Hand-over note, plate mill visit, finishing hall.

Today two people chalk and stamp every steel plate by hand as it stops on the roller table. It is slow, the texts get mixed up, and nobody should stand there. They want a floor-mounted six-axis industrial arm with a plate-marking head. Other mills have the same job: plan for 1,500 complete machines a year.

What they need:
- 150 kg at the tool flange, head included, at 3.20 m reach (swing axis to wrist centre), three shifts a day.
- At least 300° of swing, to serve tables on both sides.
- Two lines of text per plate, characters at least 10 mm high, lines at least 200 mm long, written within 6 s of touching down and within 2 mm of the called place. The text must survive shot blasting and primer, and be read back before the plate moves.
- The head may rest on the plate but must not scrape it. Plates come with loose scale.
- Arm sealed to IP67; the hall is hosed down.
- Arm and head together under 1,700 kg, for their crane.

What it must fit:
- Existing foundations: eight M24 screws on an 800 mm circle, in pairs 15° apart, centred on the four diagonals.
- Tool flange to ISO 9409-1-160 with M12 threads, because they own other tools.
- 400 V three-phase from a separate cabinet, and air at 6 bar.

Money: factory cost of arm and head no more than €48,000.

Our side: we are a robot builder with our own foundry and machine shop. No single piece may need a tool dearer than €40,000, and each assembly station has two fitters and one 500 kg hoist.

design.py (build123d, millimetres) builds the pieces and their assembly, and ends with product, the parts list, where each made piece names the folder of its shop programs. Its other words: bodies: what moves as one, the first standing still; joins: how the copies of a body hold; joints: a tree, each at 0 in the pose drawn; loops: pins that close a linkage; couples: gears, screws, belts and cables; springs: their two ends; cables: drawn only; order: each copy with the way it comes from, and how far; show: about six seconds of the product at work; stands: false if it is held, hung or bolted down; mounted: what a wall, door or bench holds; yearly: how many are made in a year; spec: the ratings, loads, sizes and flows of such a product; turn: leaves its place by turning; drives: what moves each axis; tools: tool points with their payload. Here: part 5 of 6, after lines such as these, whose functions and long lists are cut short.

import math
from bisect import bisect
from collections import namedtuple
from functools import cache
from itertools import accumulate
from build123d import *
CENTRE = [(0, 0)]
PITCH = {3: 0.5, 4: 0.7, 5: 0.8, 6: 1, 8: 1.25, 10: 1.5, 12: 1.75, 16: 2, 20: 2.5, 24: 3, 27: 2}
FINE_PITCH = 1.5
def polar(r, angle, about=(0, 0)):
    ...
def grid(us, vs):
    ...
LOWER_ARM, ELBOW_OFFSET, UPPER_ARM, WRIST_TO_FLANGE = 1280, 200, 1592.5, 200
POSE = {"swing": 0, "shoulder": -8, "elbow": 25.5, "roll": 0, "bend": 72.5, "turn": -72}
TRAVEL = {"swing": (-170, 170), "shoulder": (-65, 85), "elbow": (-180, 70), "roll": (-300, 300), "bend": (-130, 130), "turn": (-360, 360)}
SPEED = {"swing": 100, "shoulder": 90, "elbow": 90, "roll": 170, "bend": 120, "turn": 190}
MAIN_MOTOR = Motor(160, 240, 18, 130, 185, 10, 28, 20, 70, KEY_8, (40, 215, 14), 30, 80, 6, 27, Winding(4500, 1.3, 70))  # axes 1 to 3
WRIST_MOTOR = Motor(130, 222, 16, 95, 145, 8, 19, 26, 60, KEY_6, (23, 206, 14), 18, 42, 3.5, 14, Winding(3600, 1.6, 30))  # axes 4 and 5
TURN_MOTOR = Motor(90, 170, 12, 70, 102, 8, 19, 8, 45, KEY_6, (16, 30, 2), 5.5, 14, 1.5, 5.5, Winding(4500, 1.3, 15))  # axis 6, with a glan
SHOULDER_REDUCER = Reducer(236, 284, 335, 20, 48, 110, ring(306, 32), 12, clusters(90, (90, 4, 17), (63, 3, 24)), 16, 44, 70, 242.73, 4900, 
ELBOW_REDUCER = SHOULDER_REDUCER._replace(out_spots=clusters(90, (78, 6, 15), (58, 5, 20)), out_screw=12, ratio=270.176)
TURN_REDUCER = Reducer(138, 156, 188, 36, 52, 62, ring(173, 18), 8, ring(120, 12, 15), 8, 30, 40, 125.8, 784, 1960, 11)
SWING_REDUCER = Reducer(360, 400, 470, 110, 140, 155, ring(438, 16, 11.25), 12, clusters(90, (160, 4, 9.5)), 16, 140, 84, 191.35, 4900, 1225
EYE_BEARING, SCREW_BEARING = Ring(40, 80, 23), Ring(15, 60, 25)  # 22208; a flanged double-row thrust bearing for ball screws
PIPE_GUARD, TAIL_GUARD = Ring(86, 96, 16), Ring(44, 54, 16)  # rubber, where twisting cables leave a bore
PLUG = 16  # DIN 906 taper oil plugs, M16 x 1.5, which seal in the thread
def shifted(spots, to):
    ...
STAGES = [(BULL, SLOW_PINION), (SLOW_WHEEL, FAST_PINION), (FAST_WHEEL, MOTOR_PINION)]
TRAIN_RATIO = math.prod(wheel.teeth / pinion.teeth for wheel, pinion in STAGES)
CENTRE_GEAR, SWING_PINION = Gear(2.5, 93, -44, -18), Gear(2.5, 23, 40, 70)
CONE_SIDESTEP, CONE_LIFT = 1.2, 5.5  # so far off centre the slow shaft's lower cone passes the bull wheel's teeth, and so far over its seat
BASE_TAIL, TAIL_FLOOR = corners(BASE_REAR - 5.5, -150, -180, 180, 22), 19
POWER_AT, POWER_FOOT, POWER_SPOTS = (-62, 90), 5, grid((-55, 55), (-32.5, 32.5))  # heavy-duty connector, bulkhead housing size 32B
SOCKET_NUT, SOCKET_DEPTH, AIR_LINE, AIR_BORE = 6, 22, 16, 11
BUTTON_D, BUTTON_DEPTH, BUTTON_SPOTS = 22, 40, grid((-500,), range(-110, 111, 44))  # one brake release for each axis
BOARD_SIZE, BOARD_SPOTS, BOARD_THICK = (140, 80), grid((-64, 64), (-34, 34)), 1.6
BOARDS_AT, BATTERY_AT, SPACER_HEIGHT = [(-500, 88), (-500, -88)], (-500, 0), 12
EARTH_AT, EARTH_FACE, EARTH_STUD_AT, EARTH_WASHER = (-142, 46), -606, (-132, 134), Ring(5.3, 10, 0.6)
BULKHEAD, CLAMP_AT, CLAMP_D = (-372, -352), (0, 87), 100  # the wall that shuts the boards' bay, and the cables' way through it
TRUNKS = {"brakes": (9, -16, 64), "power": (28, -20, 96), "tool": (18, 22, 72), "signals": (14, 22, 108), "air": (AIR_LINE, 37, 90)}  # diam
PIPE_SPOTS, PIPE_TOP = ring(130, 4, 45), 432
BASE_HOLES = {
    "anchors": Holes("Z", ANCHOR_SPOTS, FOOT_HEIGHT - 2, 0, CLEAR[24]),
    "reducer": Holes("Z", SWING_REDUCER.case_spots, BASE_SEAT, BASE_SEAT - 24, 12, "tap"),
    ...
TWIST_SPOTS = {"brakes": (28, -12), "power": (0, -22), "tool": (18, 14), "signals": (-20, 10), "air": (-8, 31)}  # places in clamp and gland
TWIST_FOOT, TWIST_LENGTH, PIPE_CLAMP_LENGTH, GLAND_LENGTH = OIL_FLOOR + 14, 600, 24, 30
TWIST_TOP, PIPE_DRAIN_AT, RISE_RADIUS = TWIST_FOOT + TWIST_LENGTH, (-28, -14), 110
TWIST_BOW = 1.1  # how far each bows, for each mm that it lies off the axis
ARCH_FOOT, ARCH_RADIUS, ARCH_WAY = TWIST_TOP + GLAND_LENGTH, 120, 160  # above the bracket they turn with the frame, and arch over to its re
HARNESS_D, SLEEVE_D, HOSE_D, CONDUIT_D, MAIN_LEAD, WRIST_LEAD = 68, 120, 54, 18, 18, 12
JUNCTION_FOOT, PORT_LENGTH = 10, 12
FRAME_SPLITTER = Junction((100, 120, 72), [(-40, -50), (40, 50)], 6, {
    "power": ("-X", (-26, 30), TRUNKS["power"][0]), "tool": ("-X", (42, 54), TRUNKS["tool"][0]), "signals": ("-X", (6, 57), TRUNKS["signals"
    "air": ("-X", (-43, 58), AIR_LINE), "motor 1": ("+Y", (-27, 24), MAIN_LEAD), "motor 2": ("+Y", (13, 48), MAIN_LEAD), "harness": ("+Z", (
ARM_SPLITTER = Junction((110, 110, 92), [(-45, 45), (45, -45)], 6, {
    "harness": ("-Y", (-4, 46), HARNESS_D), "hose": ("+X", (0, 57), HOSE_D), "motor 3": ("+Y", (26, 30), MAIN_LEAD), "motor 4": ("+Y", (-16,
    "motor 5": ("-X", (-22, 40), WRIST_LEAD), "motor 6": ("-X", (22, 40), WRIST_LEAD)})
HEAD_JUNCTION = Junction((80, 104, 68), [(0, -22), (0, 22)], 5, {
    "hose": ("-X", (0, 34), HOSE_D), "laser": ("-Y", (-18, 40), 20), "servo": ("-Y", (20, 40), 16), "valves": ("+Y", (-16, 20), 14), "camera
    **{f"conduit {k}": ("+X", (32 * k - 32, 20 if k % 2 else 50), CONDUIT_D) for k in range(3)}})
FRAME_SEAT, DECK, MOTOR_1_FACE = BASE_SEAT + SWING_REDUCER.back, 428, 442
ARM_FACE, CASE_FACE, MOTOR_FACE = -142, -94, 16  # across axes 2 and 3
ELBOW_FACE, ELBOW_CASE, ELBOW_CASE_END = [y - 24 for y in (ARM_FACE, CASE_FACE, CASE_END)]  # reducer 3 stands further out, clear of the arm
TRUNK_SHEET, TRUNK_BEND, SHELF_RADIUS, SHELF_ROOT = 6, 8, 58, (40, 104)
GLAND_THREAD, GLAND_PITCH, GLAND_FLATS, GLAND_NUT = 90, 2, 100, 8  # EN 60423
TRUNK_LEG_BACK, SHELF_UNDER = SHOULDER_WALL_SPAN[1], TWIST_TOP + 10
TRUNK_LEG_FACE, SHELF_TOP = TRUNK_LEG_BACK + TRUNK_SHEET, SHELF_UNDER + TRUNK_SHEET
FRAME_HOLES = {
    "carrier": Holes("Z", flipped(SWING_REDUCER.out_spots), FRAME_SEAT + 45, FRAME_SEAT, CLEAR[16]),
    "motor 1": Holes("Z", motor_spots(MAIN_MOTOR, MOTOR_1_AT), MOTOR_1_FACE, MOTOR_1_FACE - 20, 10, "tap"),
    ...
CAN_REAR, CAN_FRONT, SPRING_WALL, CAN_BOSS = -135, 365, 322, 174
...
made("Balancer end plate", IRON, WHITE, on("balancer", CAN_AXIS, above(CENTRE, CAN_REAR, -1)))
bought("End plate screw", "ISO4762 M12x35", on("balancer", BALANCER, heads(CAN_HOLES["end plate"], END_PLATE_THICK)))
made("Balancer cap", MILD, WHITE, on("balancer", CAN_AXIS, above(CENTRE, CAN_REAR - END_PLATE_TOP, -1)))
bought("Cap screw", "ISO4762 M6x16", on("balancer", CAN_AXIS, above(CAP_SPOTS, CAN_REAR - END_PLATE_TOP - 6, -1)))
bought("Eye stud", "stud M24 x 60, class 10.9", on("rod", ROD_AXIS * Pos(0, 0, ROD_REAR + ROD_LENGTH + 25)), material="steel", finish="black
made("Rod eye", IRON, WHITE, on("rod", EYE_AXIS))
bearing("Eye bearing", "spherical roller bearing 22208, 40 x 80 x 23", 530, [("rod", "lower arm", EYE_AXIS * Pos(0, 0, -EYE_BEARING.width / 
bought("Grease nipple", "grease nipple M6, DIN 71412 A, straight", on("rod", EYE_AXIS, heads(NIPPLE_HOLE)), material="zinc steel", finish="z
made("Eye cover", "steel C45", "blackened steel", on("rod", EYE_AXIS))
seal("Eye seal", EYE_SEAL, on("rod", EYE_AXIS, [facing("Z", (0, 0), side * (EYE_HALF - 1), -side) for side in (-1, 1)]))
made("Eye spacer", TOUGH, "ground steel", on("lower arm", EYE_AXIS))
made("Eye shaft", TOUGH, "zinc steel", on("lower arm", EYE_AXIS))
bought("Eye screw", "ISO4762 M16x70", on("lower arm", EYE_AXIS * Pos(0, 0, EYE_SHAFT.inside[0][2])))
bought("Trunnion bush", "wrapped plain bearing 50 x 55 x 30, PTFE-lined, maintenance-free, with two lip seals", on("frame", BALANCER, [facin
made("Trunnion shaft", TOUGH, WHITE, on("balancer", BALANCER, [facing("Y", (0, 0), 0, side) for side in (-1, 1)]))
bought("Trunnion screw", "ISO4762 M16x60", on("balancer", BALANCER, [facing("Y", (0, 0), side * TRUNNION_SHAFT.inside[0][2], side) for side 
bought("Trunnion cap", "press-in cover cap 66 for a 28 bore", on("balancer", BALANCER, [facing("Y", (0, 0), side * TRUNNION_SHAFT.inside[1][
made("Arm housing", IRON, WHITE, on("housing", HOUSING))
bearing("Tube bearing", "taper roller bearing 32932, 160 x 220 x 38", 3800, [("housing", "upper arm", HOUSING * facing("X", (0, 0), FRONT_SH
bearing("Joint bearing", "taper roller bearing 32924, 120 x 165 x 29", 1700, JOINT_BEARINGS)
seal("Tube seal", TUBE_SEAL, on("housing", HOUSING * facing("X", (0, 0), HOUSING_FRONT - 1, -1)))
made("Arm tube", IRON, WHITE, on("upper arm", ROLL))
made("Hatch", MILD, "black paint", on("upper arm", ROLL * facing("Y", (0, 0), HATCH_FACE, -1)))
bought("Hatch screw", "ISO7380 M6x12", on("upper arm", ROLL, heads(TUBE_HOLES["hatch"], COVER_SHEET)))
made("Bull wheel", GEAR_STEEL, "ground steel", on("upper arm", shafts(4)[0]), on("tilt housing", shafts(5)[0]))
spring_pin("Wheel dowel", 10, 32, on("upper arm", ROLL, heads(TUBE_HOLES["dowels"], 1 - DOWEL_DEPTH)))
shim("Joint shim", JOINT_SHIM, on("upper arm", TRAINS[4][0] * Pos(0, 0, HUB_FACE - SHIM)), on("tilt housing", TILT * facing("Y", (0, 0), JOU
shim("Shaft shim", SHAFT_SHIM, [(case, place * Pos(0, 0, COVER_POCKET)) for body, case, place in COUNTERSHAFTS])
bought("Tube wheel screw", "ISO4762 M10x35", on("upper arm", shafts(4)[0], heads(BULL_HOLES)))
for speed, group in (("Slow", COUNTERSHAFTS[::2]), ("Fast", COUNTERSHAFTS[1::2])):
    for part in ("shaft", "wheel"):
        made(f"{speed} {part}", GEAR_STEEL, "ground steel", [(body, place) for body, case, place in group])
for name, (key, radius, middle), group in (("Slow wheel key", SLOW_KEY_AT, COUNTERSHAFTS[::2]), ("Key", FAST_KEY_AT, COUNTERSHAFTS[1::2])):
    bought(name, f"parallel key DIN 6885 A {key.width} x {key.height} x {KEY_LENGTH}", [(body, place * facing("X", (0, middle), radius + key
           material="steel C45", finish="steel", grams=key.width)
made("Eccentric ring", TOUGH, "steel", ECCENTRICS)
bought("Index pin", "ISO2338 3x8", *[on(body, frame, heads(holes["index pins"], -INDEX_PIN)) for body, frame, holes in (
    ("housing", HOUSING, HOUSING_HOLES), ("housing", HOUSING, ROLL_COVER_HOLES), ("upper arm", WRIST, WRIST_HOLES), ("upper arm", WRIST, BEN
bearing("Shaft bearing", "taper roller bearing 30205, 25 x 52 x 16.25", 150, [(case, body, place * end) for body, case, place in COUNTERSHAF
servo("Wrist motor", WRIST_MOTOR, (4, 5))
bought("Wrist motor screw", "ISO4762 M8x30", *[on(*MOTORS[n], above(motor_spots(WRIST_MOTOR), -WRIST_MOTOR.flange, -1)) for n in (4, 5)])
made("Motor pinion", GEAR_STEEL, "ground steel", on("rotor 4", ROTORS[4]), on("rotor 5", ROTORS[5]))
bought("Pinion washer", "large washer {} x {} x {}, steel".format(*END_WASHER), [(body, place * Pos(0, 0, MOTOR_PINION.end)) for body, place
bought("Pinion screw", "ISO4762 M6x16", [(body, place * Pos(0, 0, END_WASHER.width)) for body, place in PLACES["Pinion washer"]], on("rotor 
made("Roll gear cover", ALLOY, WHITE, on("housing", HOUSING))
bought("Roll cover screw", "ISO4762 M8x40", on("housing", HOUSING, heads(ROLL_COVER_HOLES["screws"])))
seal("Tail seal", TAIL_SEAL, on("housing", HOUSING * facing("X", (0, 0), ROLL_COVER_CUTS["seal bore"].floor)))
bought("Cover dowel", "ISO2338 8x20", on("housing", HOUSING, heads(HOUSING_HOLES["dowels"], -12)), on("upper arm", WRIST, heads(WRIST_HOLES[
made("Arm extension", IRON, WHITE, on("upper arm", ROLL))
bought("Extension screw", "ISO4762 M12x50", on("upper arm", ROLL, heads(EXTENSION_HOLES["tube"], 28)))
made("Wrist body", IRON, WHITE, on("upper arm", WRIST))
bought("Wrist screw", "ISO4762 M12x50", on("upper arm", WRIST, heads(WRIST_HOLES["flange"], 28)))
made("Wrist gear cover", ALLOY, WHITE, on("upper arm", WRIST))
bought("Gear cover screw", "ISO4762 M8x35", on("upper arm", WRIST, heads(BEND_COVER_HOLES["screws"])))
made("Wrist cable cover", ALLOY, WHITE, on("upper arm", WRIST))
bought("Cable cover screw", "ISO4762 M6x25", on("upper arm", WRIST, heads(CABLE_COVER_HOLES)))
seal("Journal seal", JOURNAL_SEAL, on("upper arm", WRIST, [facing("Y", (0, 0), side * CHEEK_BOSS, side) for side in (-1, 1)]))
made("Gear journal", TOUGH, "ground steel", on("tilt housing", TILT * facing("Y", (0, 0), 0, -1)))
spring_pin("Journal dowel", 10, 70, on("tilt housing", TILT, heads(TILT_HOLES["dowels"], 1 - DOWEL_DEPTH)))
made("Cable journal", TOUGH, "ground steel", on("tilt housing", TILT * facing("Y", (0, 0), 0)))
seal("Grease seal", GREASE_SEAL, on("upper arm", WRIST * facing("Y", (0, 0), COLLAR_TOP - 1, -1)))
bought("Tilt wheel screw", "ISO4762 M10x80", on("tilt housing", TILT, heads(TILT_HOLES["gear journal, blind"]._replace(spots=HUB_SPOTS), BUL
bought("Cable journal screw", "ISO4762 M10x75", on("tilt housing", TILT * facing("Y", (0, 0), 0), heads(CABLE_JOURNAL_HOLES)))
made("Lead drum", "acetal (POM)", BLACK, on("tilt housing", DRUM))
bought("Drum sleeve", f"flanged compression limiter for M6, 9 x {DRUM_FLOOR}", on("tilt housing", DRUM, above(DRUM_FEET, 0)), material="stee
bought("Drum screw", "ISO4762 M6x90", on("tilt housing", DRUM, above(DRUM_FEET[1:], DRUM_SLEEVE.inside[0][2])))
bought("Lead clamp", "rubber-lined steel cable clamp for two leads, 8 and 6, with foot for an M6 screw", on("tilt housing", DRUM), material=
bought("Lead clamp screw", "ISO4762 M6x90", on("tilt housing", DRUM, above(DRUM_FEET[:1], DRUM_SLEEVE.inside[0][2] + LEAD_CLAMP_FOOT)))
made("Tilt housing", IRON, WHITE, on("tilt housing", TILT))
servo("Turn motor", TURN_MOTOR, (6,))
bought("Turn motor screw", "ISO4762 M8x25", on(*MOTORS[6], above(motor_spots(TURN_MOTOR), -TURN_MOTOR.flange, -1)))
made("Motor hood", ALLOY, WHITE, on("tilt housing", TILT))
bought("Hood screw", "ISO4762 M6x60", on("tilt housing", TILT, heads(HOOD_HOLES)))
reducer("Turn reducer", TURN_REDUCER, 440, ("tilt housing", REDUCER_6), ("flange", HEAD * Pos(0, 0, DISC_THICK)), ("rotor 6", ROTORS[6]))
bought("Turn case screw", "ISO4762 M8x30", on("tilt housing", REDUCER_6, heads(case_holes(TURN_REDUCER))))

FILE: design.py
made("Tool disc", TOUGH, "blackened steel", on("flange", HEAD))
bought("Disc screw", "ISO4762 M8x25", on("flange", HEAD, heads(DISC_HOLES["carrier"])))
bought("Oil plug", "taper screw plug DIN906 M16x1.5, steel, hexagon socket 8", on("frame", SWING, heads(FRAME_HOLES["oil 1"]) + heads(FRAME_HOLES["oil 2"])),
       on("housing", HOUSING, heads(HOUSING_HOLES["oil 3"]) + heads(ROLL_COVER_HOLES["oil"])), on("upper arm", WRIST, heads(BEND_COVER_HOLES["filler"]) + heads(BEND_COVER_HOLES["drain"])),
       on("tilt housing", TILT, heads(TILT_HOLES["oil"]) + heads(TILT_HOLES["oil drain"])), on("base", GROUND, heads(BASE_HOLES["oil drain"])),
       material="steel", finish="zinc steel", grams=12, threads=thread(PLUG, FINE_PITCH, 0, -10))
# harness
bought("Trunk clamp", "split rubber cable entry seal 100, IP67, strain relief for five lines", on("base", GROUND), material="rubber NBR", finish="black rubber", grams=300)
bought("Pipe clamp", f"split rubber cable clamp for a {PIPE_GUARD.outer} bore, strain relief for five lines, with drain", on("base", GROUND), material="rubber NBR", finish="black rubber", grams=180)
made("Trunk bracket", MILD, WHITE, on("frame", SWING))
spring_pin("Trunk bracket dowel", 8, 20, on("frame", SWING, heads(FRAME_HOLES["bracket dowels"], -12)))
bought("Trunk bracket screw", "ISO4762 M6x20", on("frame", SWING, heads(FRAME_HOLES["trunk bracket"], TRUNK_SHEET)))
bought("Trunk gland", f"split cable gland M{GLAND_THREAD} x {GLAND_PITCH}, its halves screwed together on a rubber insert, strain relief for five lines", on("frame", SWING),
       material="PA6", finish=BLACK, grams=210, threads=thread(GLAND_THREAD, GLAND_PITCH, SHELF_TOP, TWIST_TOP))
bought("Gland nut", f"lock nut M{GLAND_THREAD} x {GLAND_PITCH}", on("frame", SWING, above(CENTRE, SHELF_UNDER, -1)), material="brass", finish="nickel", grams=155,
       threads=thread(GLAND_THREAD, GLAND_PITCH, 0, GLAND_NUT, False))
for name, size, place in (("Pipe", PIPE_GUARD, on("base", Pos(0, 0, PIPE_TOP))), ("Tail", TAIL_GUARD, on("upper arm", ROLL * facing("X", (0, 0), TUBE_TAIL, -1)))):
    bought(f"{name} guard", f"rubber pipe-end cable bush for a {size.outer} bore", place, material="rubber NBR", finish="black rubber", grams=size.outer // 2)
bought("Earth stud", "weld stud M5 x 12, ISO 13918 PT, steel 4.8, copper plated", on("base", EARTH_STUD), material=MILD, finish="copper", grams=1.6, threads=thread(5, 0.8, 2, 12))
bought("Earth washer", "serrated lock washer M5, DIN 6798 A", EARTHS, material="spring steel", finish="zinc steel", grams=0.3)
bought("Earth terminal", "crimp ring terminal M5, 4-6 mm2", [(body, place * Pos(0, 0, EARTH_WASHER.width)) for body, place in EARTHS], material="copper, tinned", finish="tin", grams=1.4)
bought("Earth screw", "ISO4762 M5x10", [(body, place * Pos(0, 0, 1)) for body, place in PLACES["Earth terminal"][:2]])
bought("Earth nut", "ISO4032 M5", [(body, place * Pos(0, 0, 1)) for body, place in PLACES["Earth terminal"][2:]])
bought("Harness splitter", "harness splitter with seven keyed sockets, motor contacts 70 A, and a 16 mm air coupling, 10 bar, IP67", SPLITTERS[:1], material="PA6", finish=BLACK, grams=700)
bought("Arm splitter", "harness splitter with six keyed sockets, motor contacts 70 A, air contacts 10 bar, IP67", SPLITTERS[1:], material="PA6", finish=BLACK, grams=800)
bought("Splitter screw", "ISO4762 M6x20", on("frame", SWING, heads(FRAME_HOLES["splitter"], JUNCTION_FOOT)), on("housing", HOUSING, heads(HOUSING_HOLES["splitter"], JUNCTION_FOOT)))
bought("Lead coupler", "keyed M23 cable coupler with foot and two-hole gland, 630 V 15 A", on("upper arm", WRIST * Pos(point("Y", COUPLER_AT, COUPLER_FOOT))), material="zinc", finish="nickel", grams=240)
bought("Coupler screw", "ISO4762 M5x12", on("upper arm", WRIST, heads(WRIST_HOLES["coupler"], 4)))
bought("Hose holder", "dress-pack hose holder 56 with foot", HOLDERS, material="PA6", finish=BLACK, grams=380)
bought("Holder screw", "ISO4762 M8x20", *[on(*place, above(HOLDER_SPOTS, 8)) for place in HOLDERS])
# head: stem and carrier
made("Stem flange", STRUCTURAL, GREEN, on("flange", HEAD))
made("Stem post", STRUCTURAL, GREEN, on("flange", HEAD))
bought("Stem screw", "ISO4762 M12x30", on("flange", HEAD, heads(STEM_HOLES["screws"])))
bought("Tool dowel", "ISO2338 12x20", on("flange", HEAD, above(TOOL_SPOTS[:1], STEM_HOLES["dowel"].end)))
made("Outrigger", PLATE_ALLOY, "aluminium", on("flange", FLANGE * Pos(0, 0, OUTRIGGER_LEVEL)))
bought("Pinch screw", "ISO4762 M6x30", on("flange", FLANGE * Pos(0, 0, OUTRIGGER_LEVEL), heads(OUTRIGGER_HOLES["pinch"])))
made("Hose hanger", PLATE_ALLOY, "aluminium", on("flange", HANGER_PLACE))
bought("Hanger screw", "ISO4762 M6x30", on("flange", HANGER_PLACE, heads(HANGER_HOLES["outrigger"], OUTRIGGER_THICK)))
made("Carrier block", ALLOY, "aluminium", on("flange", HEAD))
bought("Post screw", "ISO4762 M10x40", on("flange", HEAD, heads(STEM_POST_HOLES["screws"], 20)))
spring_pin("Cross pin", *CROSS_PIN, on("flange", HEAD * facing("Y", (0, CROSS_PIN_LEVEL), -CROSS_PIN[1] / 2)))
made("Runner plate", PLATE_ALLOY, "aluminium", on("flange", HEAD))
bought("Block screw", "ISO4762 M10x40", on("flange", HEAD, heads(BLOCK_HOLES["plate"], PLATE_THICK)))
bought("Valve terminal", "valve terminal, four solenoid valves 24 V 1 W, with regulator", on("flange", HEAD * Pos(*VALVES_AT, BLOCK_FOOT)), material="aluminium", finish=BLACK, grams=1300, threads=tapped(VALVE_HOLES) + tapped(VALVE_INLET))
bought("Supply fitting", "push-in fitting M22 x 1.5 for 16 mm tube, 10 bar", on(*PLACES["Valve terminal"][0], heads(VALVE_INLET)), material="brass", finish="nickel", grams=60, threads=thread(VALVE_INLET.d, FINE_PITCH, 0, -11))
bought("Valve screw", "ISO4762 M6x30", on("flange", HEAD, above(RUNNER_PLATE_HOLES["valves"].spots, RUNNER_LEVEL, -1)))
GUIDE = dict(material="bearing steel", finish="ground steel")
bought("Shift rail", "profile rail 20 with two carriages, 260 long", on("box", HEAD, [Pos(*s, SLIDE_TOP) * Rot(0, 0, 90) for s in SHIFT_RAILS_AT]), grams=575, **GUIDE)
bought("Shift runner", "profile rail 20 with two carriages, 260 long", on("flange", HEAD, [Pos(*s, SLIDE_TOP) * Rot(0, 0, 90) for s in SHIFT_RUNNERS_AT]), grams=300, threads=tapped(RUNNER_HOLES), **GUIDE)
bought("Shift rail screw", "ISO4762 M5x20", on("box", HEAD, heads(SLIDE_PLATE_HOLES["rails"], RAIL_SEAT)))
bought("Shift runner screw", "ISO4762 M5x25", on("flange", HEAD, heads(RUNNER_PLATE_HOLES["runners"])))
# head: cross slide
made("Slide plate", PLATE_ALLOY, "aluminium", on("box", HEAD))
made("Bracket rib", PLATE_ALLOY, "aluminium", on("box", HEAD, above(grid(RIBS_X, (0,)), SLIDE_UNDER - RIB / 2)))
made("Bracket foot", PLATE_ALLOY, "aluminium", on("box", HEAD))
bought("Rib screw", "ISO4762 M8x60", on("box", HEAD, heads(SLIDE_PLATE_HOLES["ribs"])))
made("Cylinder plate", PLATE_ALLOY, "aluminium", on("box", CYLINDER_AXIS * Pos(0, 0, -PLATE_THICK)))
bought("Bracket screw", "ISO4762 M8x40", on("box", HEAD, above(BRACKET_SPOTS, BRACKET_LEVEL - RIB, -1)))
bought("Thrust screw", "ISO4762 M8x35", on("box", HEAD, heads(SLIDE_PLATE_HOLES["thrust"], PLATE_THICK)))
AIR_CYLINDER = "ISO 15552 air cylinder 125 x 40, magnetic piston, 7360 N at 6 bar"
bought("Cylinder barrel", AIR_CYLINDER, on("box", CYLINDER_AXIS), material="aluminium", finish="aluminium", grams=4900, threads=tapped(CYLINDER_HOLES))

bought("Cylinder rod", AIR_CYLINDER, on("flange", CYLINDER_AXIS), material="steel", finish="chrome", grams=2100, threads=thread(27, PITCH[27], ROD_COLLAR, ROD_COLLAR - 54))
bought("Cylinder screw", "ISO4762 M12x30", on("box", CYLINDER_AXIS, heads(CYLINDER_HOLES, PLATE_THICK - CYLINDER_WELLS.floor)))
ROD_COUPLING, COUPLING_PLACE = f"floating rod coupling M27 x 2 with flange, {ROD_FLOAT} mm each way, 12 kN", HEAD * facing("Y", (0, CYLINDER_LEVEL), ROD_FACE, -1)
bought("Coupling flange", ROD_COUPLING, on("flange", COUPLING_PLACE), material="steel", finish="zinc steel", grams=250)
bought("Coupling nut", ROD_COUPLING, on("flange", COUPLING_PLACE), material="steel", finish="zinc steel", grams=105, threads=thread(27, PITCH[27], ROD_NUT_TOP, ROD_NUT_TOP - ROD_NUT_LENGTH, False))
bought("Coupling screw", "ISO4762 M8x30", on("flange", HEAD, heads(BLOCK_HOLES["coupling"], COUPLING_THICK)))
made("Stand", PLATE_ALLOY, "aluminium", on("box", HEAD, [facing("X", (0, SLIDE_UNDER - STAND_HEIGHT), x - PLATE_THICK / 2) for x in STANDS_X]))
bought("Slide screw", "ISO4762 M8x35", on("box", HEAD, heads(SLIDE_PLATE_HOLES["stands"])))
bought("Stand screw", "ISO4762 M8x25", on("box", BOX, above(STAND_DECK_SPOTS, BOX_HEIGHT - DECK_THICK, -1)))
# head: box
made("Bottom deck", MILD, GREEN, on("box", BOX))
made("Top deck", MILD, GREEN, on("box", BOX * Pos(0, 0, BOX_HEIGHT - DECK_THICK)))
made("Post", MILD, GREEN, on("box", BOX, [Pos(POSTS_X[i + 1], j * POST_Y, DECK_THICK) * Rot(0, 0, angle) for (i, j), angle in POST_TURNS.items()]))
made("Mast", MILD, GREEN, on("box", BOX * Pos(*MAST_AT, BOX_HEIGHT)))
made("Leg", MILD, GREEN, on("box", BOX, above([*LEFT_LEGS, *RIGHT_LEGS, PROBE_LEG], 0)))
made("Foot", PLATE_ALLOY, "aluminium", on("box", BOX, above(RIGHT_LEGS, 0)))
made("Shoe", PLATE_ALLOY, "aluminium", on("box", BOX))
bought("Ball foot", f"spring-loaded ball transfer unit with M8 stud, 12 mm ball, {BALL_TRAVEL} mm travel, 100 N", on("box", BOX, above(LEFT_LEGS + RIGHT_LEGS, BALL_SEAT, -1)),
       material="steel", finish="zinc steel", grams=42, threads=thread(8, 1.25, 0, -28))
made("Shoe pad", PLATE_ALLOY, "aluminium", on("box", BOX, above(SHOE_PADS, 0)))
bought("Pad screw", "ISO4762 M8x20", on("box", BOX, above(SHOE_PADS, PAD_WELL.floor, -1)))
SENSOR = dict(material="aluminium", threads=tapped(SENSOR_HOLES))
bought("Edge sensor", "optical plate-edge sensor 24 V 1 W, lens in its foot, range 20 to 80 mm", on("box", BOX, [Pos(*s, -LEG_LENGTH) * Rot(0, 0, 90) for s in SHOE_SENSORS]), finish="grey paint", grams=220, **SENSOR)
bought("Edge sensor screw", "ISO4762 M5x20", on("box", BOX, above(SHOE_HOLES["sensors"].spots, -LEG_LENGTH - SHOE_THICK, -1)))
bought("Plate probe", "inductive plate probe 24 V, 18 mm face, 8 mm range, with M8 stud", on("box", BOX, above([PROBE_LEG], -LEG_LENGTH, -1)), material="stainless steel", finish="steel", grams=70, threads=thread(8, 1.25, 0, -14))
made("Traverse bed", PLATE_ALLOY, "aluminium", on("box", BOX))
bought("Bed washer", "ISO7089 M10", on("box", BOX, above(BED_SPOTS, DECK_THICK)))
bought("Bed screw", "ISO4762 M10x25", on("box", BOX, above(BED_SPOTS, 0, -1)))
bought("Traverse rail", "profile rail 20 with one carriage, 500 long", on("box", BOX, above(grid((0,), TRAVERSE_RAILS_Y), BED_SEAT)), grams=1105, **GUIDE)
bought("Traverse runner", "profile rail 20 with one carriage, 500 long", on("saddle", BOX, above(grid((0,), TRAVERSE_RAILS_Y), BED_SEAT)), grams=300, threads=tapped(RUNNER_HOLES), **GUIDE)
bought("Traverse rail screw", "ISO4762 M5x20", on("box", BOX, heads(BED_HOLES["rails"], RAIL_SEAT)))
made("Saddle", PLATE_ALLOY, "aluminium", on("saddle", BOX))
bought("Saddle screw", "ISO4762 M5x20", on("saddle", BOX, heads(SADDLE_HOLES["runners"])))
made("Pin block", PLATE_ALLOY, "black paint", on("saddle", BOX))
bought("Pin block screw", "ISO4762 M8x30", on("saddle", BOX, heads(SADDLE_HOLES["block"])))
bought("Pin cartridge", "pneumatic marking pin cartridge M12 x 1.5, carbide pin, 12 mm stroke", on("saddle", BOX, heads(PIN_BLOCK_HOLES["cartridges"])), material="steel", finish="steel", grams=45, threads=thread(12, FINE_PITCH, 0, -44))
bought("Pin valves", "bank of seven fast 3/2 solenoid valves 24 V 2 W, 200 Hz, with face seals", on("saddle", BOX), material="aluminium", finish=BLACK, grams=600, threads=tapped(PIN_AIR_INLET))
bought("Pin valve screw", "ISO4762 M5x60", on("saddle", BOX, heads(PIN_BLOCK_HOLES["valves"], PIN_VALVES_HIGH)))
bought("Air fitting", "push-in fitting M12 x 1.5 for 8 mm tube", on("saddle", BOX, heads(PIN_AIR_INLET)), material="brass", finish="nickel", grams=20, threads=thread(12, FINE_PITCH, 0, -8))
made("Nut bracket", PLATE_ALLOY, "aluminium", on("saddle", SCREW_AXIS * Pos(0, 0, NUT_BRACKET_X)))
bought("Nut bracket screw", "ISO4762 M8x30", on("saddle", BOX, above(SADDLE_HOLES["nut bracket"].spots, SADDLE_UNDER, -1)))
BALL_SCREW = "ball screw 20 x 20 with flanged nut, ends machined and keyed"
bought("Ball screw", BALL_SCREW, on("ball screw", SCREW_AXIS), grams=1850, threads=thread(SCREW_BEARING.bore, 1, LOCK_NUT_X - 2, LOCK_NUT_X + 8), **GUIDE)
bought("Ball nut", BALL_SCREW, on("saddle", SCREW_AXIS * Pos(0, 0, NUT_BRACKET_X)), grams=400, **GUIDE)
bought("Ball nut screw", "ISO4762 M5x20", on("saddle", SCREW_AXIS * Pos(0, 0, NUT_BRACKET_X), heads(NUT_BRACKET_HOLES["nut"], 10)))
made("End bracket", PLATE_ALLOY, "aluminium", on("box", SCREW_AXIS, [Pos(0, 0, x) for x in END_BRACKETS_X]))
bought("End bracket screw", "ISO4762 M8x30", on("box", BOX, above(BRACKET_BED_SPOTS, BED_WELLS.floor, -1)))
bearing("Screw bearing", "sealed double-row angular-contact thrust ball bearing 15 x 60 x 25, flanged, 17 kN", 430, [("box", "ball screw", SCREW_AXIS * Pos(0, 0, BEARING_X))], outer=0.82)
bought("Bearing screw", "ISO4762 M6x40", on("box", SCREW_AXIS, above(BEARING_SPOTS, LOCK_NUT_X)))
bought("Lock nut", "slotted lock nut KM2, M15 x 1", on("ball screw", SCREW_AXIS * Pos(0, 0, LOCK_NUT_X)), material="steel", finish="blackened steel", grams=10, threads=thread(SCREW_BEARING.bore, 1, 0, 5, False))
GEAR_MOTOR, GEAR_MOTOR_PLACE = "servo gear motor 230 V 750 W with brake, encoder and right-angle gearbox 3:1", SCREW_AXIS * Pos(0, 0, BOX_LEFT)
bought("Traverse gearbox", GEAR_MOTOR, on("box", GEAR_MOTOR_PLACE), material="aluminium", finish="aluminium", grams=3000, threads=tapped(GEAR_MOTOR_HOLES))
bought("Traverse motor", GEAR_MOTOR, on("box", GEAR_MOTOR_PLACE), material="aluminium", finish="black paint", grams=3200)
bought("Traverse output", GEAR_MOTOR, on("ball screw", GEAR_MOTOR_PLACE), material="steel", finish="steel", grams=450)
bought("Gearbox screw", "ISO4762 M6x50", on("box", GEAR_MOTOR_PLACE, heads(END_BRACKET_HOLES["gearbox"])))
made("Front panel", STAINLESS, "stainless steel", on("box", FRONT_FACE))
made("Rear panel", STAINLESS, "stainless steel", on("box", BOX * facing("Y", (0, 0), BOX_HALF + PANEL, -1)))
made("Left panel", STAINLESS, "stainless steel", on("box", BOX * facing("X", (0, 0), BOX_LEFT - PANEL)))
made("Right panel", STAINLESS, "stainless steel", on("box", BOX * facing("X", (0, 0), BOX_RIGHT)))
bought("Grommet", "rubber grommet 18 for a 26 hole", on("box", BOX, [facing("X", s, BOX_RIGHT) for s in GROMMET_SPOTS]), material="rubber EPDM", finish="black rubber", grams=5)
bought("Panel screw", "ISO7380 M4x8", on("box", BOX, [facing("X", s, x + way * PANEL, way) for x, way in ((BOX_LEFT, -1), (BOX_RIGHT, 1)) for s in grid((-POST_Y, POST_Y), PANEL_LEVELS)]),
       on("box", BOX, [facing("Y", s, way * (BOX_HALF + PANEL), way) for way in (-1, 1) for s in grid(POSTS_X, PANEL_LEVELS)]))
bought("Laser sensor", "laser distance sensor 24 V 3 W", on("box", FRONT_FACE * Pos(*LASER_AT, PANEL)), finish="#77766c paint", grams=450, **SENSOR)
bought("Laser screw", "ISO4762 M5x10", on("box", FRONT_FACE, above(shifted(UNIT_SPOTS, LASER_AT), 0, -1)))
made("Camera arm", PLATE_ALLOY, "aluminium", on("box", MAST_FACE))
bought("Camera arm screw", "ISO7380 M5x16", on("box", MAST_FACE, above(CAMERA_ARM_SPOTS, CAMERA_ARM_THICK)))
bought("Camera", "character-reading camera 24 V 6 W", on("box", MAST_FACE * Pos(*CAMERA_AT, CAMERA_ARM_THICK)), finish="black paint", grams=480, **SENSOR)
bought("Camera screw", "ISO4762 M5x16", on("box", MAST_FACE, above(shifted(UNIT_SPOTS, CAMERA_AT), 0, -1)))
bought("Head junction", "hose end junction with keyed sockets, air contacts 10 bar, IP67", on("box", MAST_FACE * Pos(0, JUNCTION_LEVEL, 0)), material="PA6", finish=BLACK, grams=450)
bought("Junction screw", "ISO4762 M5x16", on("box", MAST_FACE * Pos(0, JUNCTION_LEVEL, 0), above(HEAD_JUNCTION.spots, JUNCTION_FOOT)))
TIE = dict(material="PA6", finish="white plastic", grams=2)
bought("Servo tie", "cable tie 4.8 x 430, nylon", on("box", BOX, [Pos(0, 0, z) for z in SERVO_TIE_LEVELS]), **TIE)
bought("Laser tie", "cable tie 4.8 x 280, nylon", on("box", FRONT_FACE * Pos(*LASER_AT, PANEL) * Pos(LASER_TIE_AT, 0, 0) * Rot(0, -90, 0)), **TIE)
bought("Bundle tie", "cable tie 4.8 x 280, nylon", on("box", BOX * Pos(0, 0, BUNDLE_LEVEL)), **TIE)

for name in ("Swing case", "Shoulder case", "Shoulder hub", "Elbow case", "Elbow hub", "Main motor", "Wrist motor", "End plate", "Cap", "Trunnion", "Eye", "Sleeve", "Roll cover", "Extension", "Wrist", "Gear cover", "Cable cover", "Hood", "Turn case", "Stem", "Hatch"):
    PIECES[f"{name} screw"]["finish"] = "zinc steel"


def copies(name, body=None):
    return [f"{name}-{k + 1}" for k, (its_body, place) in enumerate(PLACES[name]) if body in (None, its_body)]


def place_of(copy):
    name, _, number = copy.rpartition("-")
    return PLACES[name][int(number) - 1][1]


def spot_in(frame, x=0, y=0, z=0):
    return [round(c, 4) for c in (frame * Pos(x, y, z)).position]


def way_in(frame, x=0, y=0, z=0):
    return [round(c, 7) for c in ((frame * Pos(x, y, z)).position - frame.position).normalized()]


def move_in(frame, x=0, y=0, z=0):
    return [round(c * math.hypot(x, y, z), 3) for c in way_in(frame, x, y, z)]


# ================================================================== joints, gearing and drives
def hinge(name, on_body, moves, frame, **more):
    return {"name": name, "type": "hinge", "on": on_body, "moves": moves, "at": spot_in(frame), "axis": way_in(frame, z=1), **more}


def main_axis(name, on_body, moves, frame):
    return hinge(name, on_body, moves, frame, range=[end - POSE[name] for end in TRAVEL[name]])


# The ranges are the robot's own. With this head the controller also keeps the outrigger off the wrist and the tool hose from winding up; such limits aren't listed
JOINTS = [
    main_axis("swing", "base", "frame", Pos(0, 0, FRAME_SEAT)),
    main_axis("shoulder", "frame", "lower arm", SHOULDER * facing("Y", (0, 0), CASE_FACE)),
    main_axis("elbow", "lower arm", "housing", ELBOW * facing("Y", (0, 0), ELBOW_CASE)),
    main_axis("roll", "housing", "upper arm", ROLL * facing("X", (0, 0), FRONT_SHOULDER)),
    main_axis("bend", "upper arm", "tilt housing", WRIST * facing("Y", (0, 0), 0)),
    main_axis("turn", "tilt housing", "flange", TILT * facing("X", (0, 0), WRIST_TO_FLANGE)),
    hinge("balancer rock", "frame", "balancer", BALANCER * facing("Y", (0, 0), 0)),
    {"name": "balancer stroke", "type": "slide", "on": "balancer", "moves": "rod", "at": spot_in(CAN_AXIS, z=SPRING_WALL), "axis": way_in(CAN_AXIS, z=1), "range": [-0.5, math.ceil(BALANCER_STROKE)]},
    {"name": "head shift", "type": "slide", "on": "flange", "moves": "box", "at": spot_in(HEAD, z=SLIDE_TOP), "axis": way_in(HEAD, y=-1), "range": [0, SHIFT_STROKE]},
    {"name": "head traverse", "type": "slide", "on": "box", "moves": "saddle", "at": spot_in(BOX, z=SADDLE_UNDER), "axis": way_in(BOX, x=1), "range": [-TRAVERSE, TRAVERSE]},
    hinge("ball screw", "box", "ball screw", SCREW_AXIS),
    hinge("centre gear", "frame", "centre gear", SWING * REDUCER_1),
    *[hinge(body, case, body, place) for body, case, place in COUNTERSHAFTS],
    *[hinge(f"motor {n}", body, f"rotor {n}", place) for n, (body, place) in MOTORS.items()]]


def geared(follows, drive, wheel, pinion, *between, way=-1):
    return {"follows": follows, "drive": drive, "ratio": way * wheel.teeth / pinion.teeth, "between": between}


def reduced(follows, drive, ratio, name):
    return {"follows": follows, "drive": drive, "ratio": ratio, "between": [f"{name} reducer input gear-1", f"{name} reducer carrier-1"], "unit": True}


COUPLES = [
    reduced("centre gear", "swing", SWING_REDUCER.ratio * SWING_PINION.teeth / CENTRE_GEAR.teeth, "Swing"),
    geared("motor 1", "centre gear", CENTRE_GEAR, SWING_PINION, "Swing pinion-1", "Swing reducer input gear-1"),
    reduced("motor 2", "shoulder", -SHOULDER_REDUCER.ratio, "Shoulder"),
    reduced("motor 3", "elbow", ELBOW_REDUCER.ratio, "Elbow"),
    reduced("motor 6", "turn", TURN_REDUCER.ratio, "Turn"),
    *[couple for k, (n, joint) in enumerate(((4, "roll"), (5, "bend")), 1) for couple in (
        geared(f"slow shaft {n}", joint, *STAGES[0], f"Slow shaft-{k}", f"Bull wheel-{k}", way=1),
        geared(f"fast shaft {n}", f"slow shaft {n}", *STAGES[1], f"Fast shaft-{k}", f"Slow wheel-{k}"),
        geared(f"motor {n}", f"fast shaft {n}", *STAGES[2], f"Motor pinion-{k}", f"Fast wheel-{k}"))],
    {"follows": "ball screw", "drive": "head traverse", "ratio": -360 / SCREW_LEAD, "between": ["Ball screw-1", "Ball nut-1"], "unit": True}]
EFFICIENCY = 0.85


def servo_drive(joint, name, copy, motor, unit=None):
    ratio, rated, peak = (unit.ratio, unit.rated, unit.peak) if unit else (TRAIN_RATIO, math.inf, math.inf)
    return {"joint": joint, "by": [f"{name} motor stator-{copy}", f"{name} motor rotor-{copy}"], "rated": min(rated, int(motor.stall * ratio * EFFICIENCY)),
            "peak": min(peak, int(motor.peak * ratio * EFFICIENCY)), "speed": SPEED[joint], "brake": True}


# Rated and peak are the motor's through the gearing, or the reducer's where that is less; the drives limit the current to suit.
# Rated holds at low speed, and top speed is reached for moments. The balancer adds up to 7.3 kN m at the shoulder.
DRIVES = [
    servo_drive("swing", "Main", 1, MAIN_MOTOR, SWING_REDUCER), servo_drive("shoulder", "Main", 2, MAIN_MOTOR, SHOULDER_REDUCER),
    servo_drive("elbow", "Main", 3, MAIN_MOTOR, ELBOW_REDUCER), servo_drive("roll", "Wrist", 1, WRIST_MOTOR),
    servo_drive("bend", "Wrist", 2, WRIST_MOTOR), servo_drive("turn", "Turn", 1, TURN_MOTOR, TURN_REDUCER),
    {"joint": "head shift", "by": ["Cylinder rod-1", "Cylinder barrel-1"], "rated": 4800, "peak": 6800, "speed": 100},
    {"joint": "head traverse", "by": ["Traverse gearbox-1", "Traverse output-1"], "rated": 1800, "peak": 4500, "speed": 330, "brake": True}]


def pairs(firsts, seconds, how):
    """Copy by copy; where there are fewer seconds, each takes as many firsts."""
    return [[a, seconds[k * len(seconds) // len(firsts)], how] for k, a in enumerate(firsts)]


SHAFT_COPIES = ["Slow shaft-1", "Fast shaft-1", "Slow shaft-2", "Fast shaft-2"]
GEAR_CASES = ["Arm housing-1", "Roll gear cover-1", "Wrist body-1", "Wrist gear cover-1"]
# Wheels, pinions and input gears are keyed, and like the large cones go on warm, with no force on the motors' bearings; shrink fits are named press
JOINS = [
    *[join for name, hosts in {
        "Pipe seal": ["Frame-1"], "Trunnion bush": ["Frame-1"], "Rod bush": ["Guide sleeve-1"], "Rod wiper": ["Guide sleeve-1"], "Trunnion cap": copies("Trunnion shaft"),
        "Trunk clamp": ["Base-1"], "Pipe clamp": ["Centre pipe-1"], "Trunk bracket dowel": ["Frame-1"],
        "Eye cover": ["Rod eye-1"], "Eye seal": ["Rod eye-1", "Eye cover-1"],
        "Eye bearing outer ring": ["Rod eye-1"], "Swing pinion": ["Main motor rotor-1"], "Motor pinion": copies("Wrist motor rotor"),
        "Shoulder reducer input gear": ["Main motor rotor-2"], "Elbow reducer input gear": ["Main motor rotor-3"], "Turn reducer input gear": ["Turn motor rotor-1"],
        "Tube bearing outer ring": ["Arm housing-1"], "Tube bearing inner ring": ["Arm tube-1"], "Tube seal": ["Arm housing-1"], "Tail seal": ["Roll gear cover-1"],
        "Joint bearing outer ring": ["Arm housing-1", "Wrist body-1", "Wrist body-1"], "Joint bearing inner ring": ["Arm tube-1", "Gear journal-1", "Cable journal-1"],
        "Journal seal": ["Wrist body-1"], "Grease seal": ["Wrist body-1"], "Slow wheel": copies("Slow shaft"), "Fast wheel": copies("Fast shaft"), "Shaft bearing inner ring": SHAFT_COPIES,
        "Shaft bearing outer ring": copies("Eccentric ring"), "Eccentric ring": [GEAR_CASES[k] for k in (0, 1, 0, 1, 2, 3, 2, 3)], "Index pin": GEAR_CASES,
        "Cover dowel": ["Arm housing-1", "Wrist body-1"], "Pipe guard": ["Centre pipe-1"], "Tail guard": ["Arm tube-1"],
        "Wheel dowel": ["Arm tube-1"], "Journal dowel": ["Gear journal-1"], "Tool dowel": ["Tool disc-1"],
        "Cross pin": ["Stem post-1"], "Screw bearing inner ring": ["Ball screw-1"]}.items() for join in pairs(copies(name), hosts, "press")],
    ["Outrigger-1", "Stem post-1", "clamp"], *pairs(copies("Grommet"), ["Right panel-1"], "snap"), *pairs(copies("Servo tie"), ["Traverse motor-1"], "tie"), ["Laser tie-1", "Laser sensor-1", "tie"],
    ["Earth stud-1", "Connector plate-1", "weld"],
    # MAG fillet welds
    ["Stem post-1", "Stem flange-1", "weld"], ["Mast-1", "Top deck-1", "weld"],
    *pairs(copies("Post") + copies("Leg"), ["Bottom deck-1"], "weld"), *pairs(copies("Post"), ["Top deck-1"], "weld")]


# ================================================================== order of assembly
def put(what, frame=None, travel=120, **way):
    """One step: copies, a group or all of a piece, coming along a frame's x, y or z; else along the first copy's own z."""
    what = what if isinstance(what, list) else copies(what) if what in PLACES else [what]
    return {"put": what, "from": way_in(place_of(what[0]) if frame is None else frame, **(way or {"z": 1})), "travel": travel}


def screw_in(name, start=0, end=None, side=None):
    """Side: where the screws are reached in from, if the room over them is short."""
    length = PIECES[name]["bought"].rpartition("x")[2]
    step = put(copies(name)[start:end], travel=int(length) + 12 if length.isdigit() else 45)
    return {"put": step["put"], "path": [[c * step["travel"] for c in step["from"]], [c * 800 for c in side]]} if side else step


def one_by_one(name, side=None):
    return [screw_in(name, k, k + 1, side) for k in range(len(PLACES[name]))]


def first(*what):
    return {"put": list(what)}


def group(name, *steps):
    return {"group": name, "steps": list(steps)}


def rings(name, k=1):
    return [f"{name} outer ring-{k}", f"{name} inner ring-{k}"]


def motor_with(gear, name, k, n, travel=300):
    parts = [f"{name} motor {part}-{k}" for part in ("stator", "rotor", "brake", "resolver")]
    keepers = copies("Pinion washer", f"rotor {n}") + copies("Pinion screw", f"rotor {n}")
    return [group(f"motor {n}", first(*parts), put(f"{name} motor O-ring-{k}"), put(gear), *map(put, keepers)), put(f"@motor {n}", MOTORS[n][1], travel, z=-1), screw_in(f"{name} motor screw", 4 * k - 4, 4 * k)]


def reducer_in(name, *more):
    case = f"{name} reducer case-1"
    return [group(f"{name} reducer", first(case, f"{name} reducer carrier-1", *more), put(f"{name} reducer O-ring", travel=60)),
            put(f"@{name} reducer", place_of(case), 300, z=-1), screw_in(f"{name} case screw")]


def seat_cups(k, cover):
    """Pins, rings and cups of both countershafts, into the open case or its cover."""
    pins = copies("Index pin")[4 * k - 4 + 2 * cover:][:2]
    ends = [4 * k - 3 + cover, 4 * k - 1 + cover]
    shims = [put(copies("Shaft shim")[2 * k - 2:2 * k], z=-1)] if cover else []
    return [put(pins), put([f"Eccentric ring-{end}" for end in ends]), *shims, put([f"Shaft bearing outer ring-{end}" for end in ends])]


def countershafts(n, k):
    """Each gets its wheel and cones on the bench. They follow the bull wheel, whose screws the slow wheel covers, and are lowered together, in mesh,
    off centre until the slow shaft's lower cone is under the bull wheel's teeth."""
    frame, fold, _ = TRAINS[n]
    cones = lambda *ends: [put(f"Shaft bearing inner ring-{4 * k - end}", z=-1) for end in ends]
    return [group(f"Countershafts {n}", first(f"Fast shaft-{k}"), put(f"Key-{k}", travel=20), put(f"Fast wheel-{k}", z=-1), *cones(1, 0),
                  group(f"Slow shaft {n}", first(f"Slow shaft-{k}"), put(f"Slow wheel key-{k}", travel=20), put(f"Slow wheel-{k}"), *cones(2, 3)),
                  put(f"@Slow shaft {n}", frame, **dict(zip("xy", polar(-1, fold[1]))))),
            {"put": [f"@Countershafts {n}"], "path": [move_in(frame, *polar(CONE_SIDESTEP, fold[0]), CONE_LIFT), move_in(frame, z=120)]},
            put(copies("Cover dowel")[2 * k - 2:2 * k])]


def dampers(*numbers):
    return [step for k in numbers for step in (put(f"Damper-{k}", travel=60), put(copies("Damper sleeve")[2 * k - 2:2 * k], travel=40), screw_in("Damper screw", 2 * k - 2, 2 * k))]


def earthing(k, travel, **way):
    return [put(f"Earth washer-{k}", travel=travel, **way), put(f"Earth terminal-{k}", travel=travel, **way)]


# A press holds the springs while the balancer is closed. A hold-out press, screwed to the end plate's four M10, then pushes the piston 5 mm off its stop through the
# centre hole; it stays on until the three shafts are in, with the lower arm at dead centre, and the cap follows. Neither tool is drawn
# Cables are drawn in, and the gearboxes filled, before their lids and plugs go on
BASE_STEPS = [
    first("Base-1"), screw_in("Oil plug", 11), put("Pipe O-ring"), put("Centre pipe"), screw_in("Pipe screw"), *reducer_in("Swing", "Swing reducer input gear-1"), put("Carrier O-ring"),
    put("Trunk clamp", travel=320, x=-1), put("Pipe clamp", travel=60, z=-1), *earthing(1, 60), screw_in("Earth screw", 0, 1),
    screw_in("Board spacer"), put("Measurement board", travel=200), put("Brake board", travel=200), screw_in("Board screw"), put("Battery", travel=200), screw_in("Battery screw"),
    group("connector plate", first("Connector plate-1"), put("Earth stud"), *earthing(3, 40), put("Earth nut"), put("Power socket"), screw_in("Power socket screw"), put("Power socket nut"),
          put("Base socket"), put("Socket nut"), put("Tool socket"), put("Tool socket nut"), put("Air inlet"), put("Air inlet nut")),
    put("Plate gasket", GROUND, x=-1), put("@connector plate", GROUND, x=-1), screw_in("Connector plate screw"),
    group("lid", first("Base lid-1"), put("Release button"), put("Button nut")), put("Lid gasket"), put("@lid", GROUND), screw_in("Lid screw"),
    group("frame", first("Frame-1"), put("Stop pin", z=-1), screw_in("Stop pin screw"), put("Trunnion bush-1", z=-1), put("Trunnion bush-2", z=-1), *dampers(1, 2), put("Trunk bracket dowel", travel=30)),
    put("@frame", GROUND, 300), screw_in("Frame screw"), put("Pipe seal", z=-1), put("Pipe guard"), *motor_with("Swing pinion", "Main", 1, 1),
    screw_in("Oil plug", 0, 1), screw_in("Oil plug", 1, 3), put("Harness splitter"), screw_in("Splitter screw", 0, 2),
    put("Trunk bracket", travel=30, y=1), screw_in("Trunk bracket screw"), put("Trunk gland", travel=40), put("Gland nut", travel=30),
    *reducer_in("Shoulder"), put("Lower arm", travel=300, y=-1), screw_in("Shoulder hub screw"), *motor_with("Shoulder reducer input gear", "Main", 2, 2), *dampers(3, 4, 5)]
BALANCER_STEPS = [
    group("balancer", first("Balancer housing-1"),
          group("guide", first("Guide sleeve-1"), put("Rod bush-1", z=-1), put("Rod bush-2"), put("Rod wiper")), put("@guide", CAN_AXIS, 200), screw_in("Sleeve screw"),
          *[put(name, travel=490, z=-1) for name in SPRINGS],
          group("piston", first("Piston rod-1"), put("Piston", z=-1), screw_in("Piston screw")), put("@piston", CAN_AXIS, 580, z=-1),
          put("Balancer end plate", travel=160), screw_in("End plate screw"), put("Eye stud"),
          group("eye", first("Rod eye-1"), put(rings("Eye bearing")), put("Eye cover"), put("Eye seal-1", z=-1), put("Eye seal-2", z=-1), put("Eye spacer", z=-1), screw_in("Grease nipple")),
          put("@eye", CAN_AXIS)),
    put("@balancer", CAN_AXIS, 700, z=-1), put("Eye shaft"), screw_in("Eye screw"),
    put("Trunnion shaft-1"), put("Trunnion shaft-2"), screw_in("Trunnion screw", 0, 1), screw_in("Trunnion screw", 1), put("Trunnion cap-1"), put("Trunnion cap-2"),
    put("Balancer cap"), screw_in("Cap screw")]
UPPER_ARM_STEPS = [
    group("upper arm", first("Arm housing-1"), put("Tube bearing outer ring"), put("Tube seal", z=-1), put("Joint bearing outer ring-1"), *seat_cups(1, False),
          group("tube", first("Arm tube-1"), put("Tube bearing inner ring", travel=560, z=-1)), put("@tube", ROLL, 600, x=1), put("Joint bearing inner ring-1"), put("Joint shim-1"),
          put("Bull wheel-1"), put("Wheel dowel"), *one_by_one("Tube wheel screw"), *countershafts(4, 1), *motor_with("Motor pinion-1", "Wrist", 1, 4, 80),
          group("roll cover", first("Roll gear cover-1"), put("Tail seal"), *seat_cups(1, True)), put("@roll cover", TRAINS[4][0]), screw_in("Roll cover screw"), put("Tail guard"), *reducer_in("Elbow")),
    put("@upper arm", SHOULDER, y=1), screw_in("Elbow hub screw"), put(copies("Oil plug")[3:5], travel=450), *motor_with("Elbow reducer input gear", "Main", 3, 3), screw_in("Oil plug", 5, 7),
    put("Arm extension", x=1), *one_by_one("Extension screw"),
    group("wrist", first("Wrist body-1"), screw_in("Buffer", 0, 2), put("Journal seal-1"), put("Journal seal-2"), put("Joint bearing outer ring-2"), put("Joint bearing outer ring-3"), *seat_cups(2, False),
          group("tilt housing", first("Tilt housing-1"), *reducer_in("Turn"), *motor_with("Turn reducer input gear", "Turn", 1, 6), put("Motor hood", x=-1), screw_in("Hood screw"), screw_in("Oil plug", 9, 10), screw_in("Oil plug", 10, 11)),
          put("@tilt housing", WRIST, 300, x=1), group("gear journal", first("Gear journal-1"), put("Joint bearing inner ring-2")), put("@gear journal", WRIST, y=-1),
          group("cable journal", first("Cable journal-1"), put("Joint shim-2", z=-1), put("Joint bearing inner ring-3", z=-1)), put("@cable journal", WRIST, y=1), screw_in("Cable journal screw"),
          put("Grease seal", z=-1), put("Lead drum"), put("Drum sleeve"), screw_in("Drum screw"), put("Lead clamp"), screw_in("Lead clamp screw"),
          put("Bull wheel-2"), put("Journal dowel"), screw_in("Tilt wheel screw"), *countershafts(5, 2), *motor_with("Motor pinion-2", "Wrist", 2, 5), put("Lead coupler", y=1), screw_in("Coupler screw"),
          group("wrist cover", first("Wrist gear cover-1"), *seat_cups(2, True)), put("@wrist cover", WRIST, y=-1), screw_in("Gear cover screw"), screw_in("Oil plug", 7, 9),
          put("Tool disc", z=-1), screw_in("Disc screw")),
    put("@wrist", WRIST, x=1), *one_by_one("Wrist screw"), put("Arm splitter"), screw_in("Splitter screw", 2), put("Hatch"), screw_in("Hatch screw"),
    put("Wrist cable cover", y=1), screw_in("Cable cover screw"), put("Hose holder-1"), screw_in("Holder screw", 0, 2)]
HEAD_STEPS = [
    group("head", first("Bottom deck-1"), put("Post"), put("Top deck"), put("Mast"), put("Leg", z=-1),
          group("traverse", first("Traverse bed-1"), put("Traverse rail"), screw_in("Traverse rail screw"), put("Traverse runner", travel=500, x=-1),
                group("saddle", first("Saddle-1"), put("Nut bracket", BOX), screw_in("Nut bracket screw")), put("@saddle", BOX), screw_in("Saddle screw"),
                group("pin block", first("Pin block-1"), *one_by_one("Pin cartridge")), put("@pin block", BOX, z=-1), screw_in("Pin block screw"), put("Pin valves"), screw_in("Pin valve screw"), screw_in("Air fitting"),
                put(["Ball screw-1", "Ball nut-1"], travel=850), screw_in("Ball nut screw"), group("drive support", first("End bracket-1"), screw_in("Buffer", 2, 3)), put("@drive support", SCREW_AXIS, z=-1),
                group("screw support", first("End bracket-2"), screw_in("Buffer", 3)), put("@screw support", SCREW_AXIS), screw_in("End bracket screw"), put(rings("Screw bearing")), put("Lock nut"), screw_in("Bearing screw")),
          *earthing(2, 80, y=-1), screw_in("Earth screw", 1), put("Bed washer", travel=800, x=-1), {"put": ["@traverse"], "path": [[c * 100 for c in way_in(BOX, z=1)], [c * 850 for c in way_in(BOX, x=-1)]]}, screw_in("Bed screw"),
          put("Left panel", z=-1), screw_in("Panel screw", 0, 4), put(["Traverse gearbox-1", "Traverse motor-1", "Traverse output-1"], z=-1), *one_by_one("Gearbox screw", way_in(BOX, x=1, z=3)),
          group("shoe", first("Shoe-1"), put("Edge sensor"), screw_in("Edge sensor screw"), put("Shoe pad", z=-1), screw_in("Pad screw")), put("@shoe", BOX, z=-1),
          put("Foot", z=-1), screw_in("Ball foot"), screw_in("Plate probe"), put("Stand", BOX), screw_in("Stand screw"),
          group("cross slide", first("Bracket foot-1"), put("Bracket rib"), put("Slide plate"), screw_in("Rib screw"), put("Cylinder plate", HEAD), screw_in("Thrust screw"), screw_in("Bracket screw"),
                put(["Cylinder barrel-1", "Cylinder rod-1"]), screw_in("Cylinder screw"), put("Shift rail"), screw_in("Shift rail screw")),
          put("@cross slide", HEAD, 300), screw_in("Slide screw"),
          group("carrier", first("Stem flange-1"), put("Stem post", travel=300), put("Outrigger", travel=220, z=-1), screw_in("Pinch screw"), put("Carrier block", z=-1), screw_in("Post screw"), put("Cross pin", travel=140, z=-1),
                put(["Coupling flange-1", "Coupling nut-1"]), screw_in("Coupling screw"),
                put("Runner plate", z=-1), screw_in("Block screw"), put("Shift runner", z=-1), screw_in("Shift runner screw"), put("Valve terminal", travel=200, y=-1), screw_in("Valve screw"), screw_in("Supply fitting"),
                put("Hose hanger", FLANGE, z=-1), screw_in("Hanger screw"), put("Hose holder-2"), screw_in("Holder screw", 2)),
          put("@carrier", HEAD, 300, y=1), put("Right panel"), screw_in("Panel screw", 4, 8), put("Grommet", travel=20),
          group("front panel", first("Front panel-1"), put("Laser sensor"), screw_in("Laser screw")), put("@front panel", FRONT_FACE), screw_in("Panel screw", 8, 14),
          put("Rear panel", z=-1), screw_in("Panel screw", 14),
          group("camera", first("Camera arm-1"), put("Camera"), screw_in("Camera screw")), put("@camera", MAST_FACE), screw_in("Camera arm screw"), put("Head junction"), screw_in("Junction screw"),
          {"put": copies("Servo tie") + copies("Laser tie") + copies("Bundle tie"), "in_place": "tied"}),
    put("Tool dowel", z=-1), put("@head", HEAD, z=-1), *one_by_one("Stem screw")]


# ================================================================== harness
def cable(d, *runs, finish="black rubber"):
    """Runs are (body, frame, point, point, ...); the cable leaves each point toward its neighbours, or the way that three more numbers give."""
    stops = [(body, Vector(spot_in(frame, *p[:3]))) for body, frame, *points in runs for p in points]
    held = [p[3:] and way_in(frame, *p[3:]) for body, frame, *points in runs for p in points]
    legs = [(b - a).normalized() for (_, a), (_, b) in zip(stops, stops[1:])]
    ways = [legs[0], *[(a + b).normalized() for a, b in zip(legs, legs[1:])], legs[-1]]
    return {"d": d, "finish": finish, "through": [[body, list(p), [round(c, 4) for c in given or way]] for (body, p), way, given in zip(stops, ways, held)]}


def plug(n, motor, out=40):
    """The last straight into a motor's socket."""
    (body, frame), (thread_d, back, proud) = MOTORS[n], motor.socket
    return body, frame * Rot(0, 0, SOCKET_SIDE[n]), (motor.side / 2 + proud + out, 0, -back), (motor.side / 2 + proud, 0, -back)


def port(junction, name, *outs):
    """Points on the axis of a junction's socket."""
    body, frame = PLACES[junction][0]
    size = {"Harness splitter": FRAME_SPLITTER, "Arm splitter": ARM_SPLITTER, "Head junction": HEAD_JUNCTION}[junction]
    return body, frame * port_place(size, name), *[(0, 0, out) for out in outs]


def earth_lead(k, frame, *points):
    body, terminal = PLACES["Earth terminal"][k]
    return cable(3.5, (body, frame, *points), (body, terminal, (24, *TERMINAL_MOUTH[1:]), TERMINAL_MOUTH), finish="#8fb52a plastic")


def through_axis_1(trunk, start, down):
    """From the base's tail through the bulkhead, up axis 1 from clamp to gland, over the arch and down under the balancer to the splitter on the frame."""
    (d, *spot), (x, y), up = TRUNKS[trunk], TWIST_SPOTS[trunk], (0, 0, 1)
    clamped = [(along, *spot) for along in (BULKHEAD[0] - 16, BULKHEAD[0] - 6, BULKHEAD[1] + 10, BULKHEAD[1] + 30)]
    foot = TWIST_FOOT - PIPE_CLAMP_LENGTH
    ahead, high = polar(RISE_RADIUS + x, -45, (-RISE_RADIUS, foot))
    bow = (x + TWIST_BOW * math.hypot(x, y), y, (PIPE_TOP + TWIST_TOP) / 2)  # it hangs free from clamp to gland; the part above the pipe is drawn turning with the frame
    radius = ARCH_RADIUS - Vector(x, y).dot(Vector(polar(1, ARCH_WAY)))
    arch = [(*polar(radius - back, ARCH_WAY, (x, y)), ARCH_FOOT + over) for back, over in (polar(radius, angle) for angle in range(30, 181, 30))]
    return cable(d, ("base", GROUND, *start, *clamped, (-190, y, 56 - x), (-RISE_RADIUS, y, foot - RISE_RADIUS - x, 1, 0, 0), (ahead, y, high), (x, y, foot, *up), (x, y, TWIST_FOOT, *up)),
                 ("frame", SWING, (x, y, PIPE_TOP), bow, (x, y, TWIST_TOP, *up), (x, y, ARCH_FOOT, *up), *arch, *down), port("Harness splitter", trunk, PORT_LENGTH, 0))


def through_tube(motor, y, *rest):
    """From the housing's splitter over the gear case, into the tube's tail and on to the wrist."""
    return cable(WRIST_LEAD, port("Arm splitter", motor, 0, 30), ("housing", HOUSING, (-100, y, 180), (-240, y, 185), (-335, y, 130), (-350, y, 55), (-295, y, 2), (-250, y, 0)),
                 ("upper arm", ROLL, (-150, y, 0), (450, y, 0), (1020, y, 0)), *rest)


def round_axis_5(lead):
    """From the coupler round the cover's nose and back in a bow, onto the drum, through the clamp and down the journal to motor 6's gland."""
    z, gland = lead.level - JOURNAL_TOP, TURN_MOTOR.side / 2 + TURN_MOTOR.socket[2] - JOURNAL_TOP
    inward = [(*polar(CURL_RADIUS, -CURL_TURN * k / 3, (BAND_RADIUS - CURL_RADIUS, -LEAD_CLAMP_HALF)), z) for k in range(4)]
    dip, way = CURL_RADIUS + lead.level - BAND[0].level, -90 - CURL_TURN
    down = [(*polar(ahead, way, inward[-1]), z - dip + high) for high, ahead in (polar(dip, 45), polar(dip, 90))]
    return cable(lead.d, ("upper arm", WRIST, (COUPLER_AT[0] + COUPLER_LENGTH / 2, COUPLER_LEVEL + lead.aside, COUPLER_AT[1], 1, 0, 0), *[(u, lead.level, v) for u, v in BAND_LOOP]),
                 ("tilt housing", DRUM, *[(*polar(r, angle), z) for r, angle in BAND_WRAP], (BAND_RADIUS, LEAD_CLAMP_HALF, z, 0, -1, 0), (*inward[0], 0, -1, 0), *inward[1:-1],
                  (*inward[-1], *polar(1, way), 0), down[0], (*down[1], 0, 0, -1), (*polar(lead.aside, way), gland, 0, 0, -1)))


def in_bundle(k):
    return [(*BUNDLE[k][:2], BUNDLE_LEVEL + z) for z in (30, 2, -25)]


# Rails, all from the cabinet, where each has its fuse, and whose two-channel stop circuit cuts the drives and the brake rail:
#   400 V three-phase, six drive outputs; standing and peak 23 and 58 A on axes 1 to 3, 11 and 26 A on 4 and 5, 4 and 11 A on 6: power socket (70, 40 and 16 A),
#   power trunk, splitters, one hybrid lead to each motor (plugs of 70, 30 and 15 A). The plugs of motors 5 and 6 lie under the wrist's cable cover;
#   from its plug, motor 6 has one lead of 4 x 0.75 and 2 x 0.25 mm2 for power and brake, and one of three screened pairs for its resolver
#   24 V 6 A, brakes, broken on both poles by two monitored contactors: signal socket, brake board (a fuse and a suppressor for each coil), the resting contacts of
#   the six release buttons, brake trunk, splitters, the same hybrid leads
#   24 V 2 A, hand release, live only with the drives off: signal socket, brake board; a pressed button changes both ends of its own coil over to it
#   24 V 0.3 A, measurement board with its 7.2 V battery: signal socket and a lead of its own; the six resolvers by screened pairs in the signal trunk and the hybrid leads
#   tool supply, 230 V 4 A servo output, 24 V 2 A and data: tool socket, tool trunk, tool hose, head junction; from there one lead each to
#   the traverse motor with its brake and encoder, the valve terminal, pin valves, laser sensor, camera, probe and edge sensors
#   air, 6 bar, 700 Nl/min at most: air inlet, a 16 x 11 tube to the frame, through the harness and along the tool hose to the valve terminal; from there
#   two tubes to the cylinder, and one by the head junction and a conduit to the pin valves
#   earth: a core in every power lead to its motor's case, and a lead each to a bare seat in the base, on the connector plate and in the head's frame
BOARD_PLUGS, SOCKET_BACK, BUTTON_BACK = TAIL_FLOOR + SPACER_HEIGHT + BOARD_THICK, PLATE_FRONT + SOCKET_DEPTH, LID_TOP - BUTTON_DEPTH
FRONT_PORT, REAR_PORT = [CYLINDER_FACE - along for _, along in CYLINDER_PORTS]
PIN_VALVES_TOP, AIR_TUBE = SADDLE_UNDER + PIN_VALVES_HIGH, "#2f62b0 plastic"
TOOL_HOSE = [port("Arm splitter", "hose", 0), ("housing", HOUSING, *[(HOUSING_HOLDER_AT[0] + x, 0, 192) for x in (-30, 10, 40)], (560, -10, 300), (950, -50, 340)),
             ("upper arm", WRIST, (-400, -110, 260), (-345, -195, 130), (-385, -262, -20), (-335, -262, -160), (-190, -200, -225), (-160, -60, -235)),
             ("flange", FLANGE, (-400, 0, -40), (-444, 0, -105), (-447, 0, -146), (-447, 4, -190)), ("flange", HEAD, (-170, 390, -330), (-215, 230, -410))]
CABLES = [
    through_axis_1("power", [(SOCKET_BACK, *POWER_AT), (-580, -61, 90), (-440, -24, 96)],
                   [(-218, 49, 722), (-161, -2, 618), (-88, -56, 530), (-70, -114, 476), (-67, -220, 444), (-25, -327, 455), (30, -365, 457)]),
    through_axis_1("signals", [(-445, 88, BOARD_PLUGS), (-445, 87, 48), (-436, 66, 92), (-412, 32, 107)],
                   [(-181, 60, 728), (-128, 15, 624), (-73, -43, 547), (-14, -110, 500), (21, -191, 504), (30, -298, 492), (67, -332, 487)]),
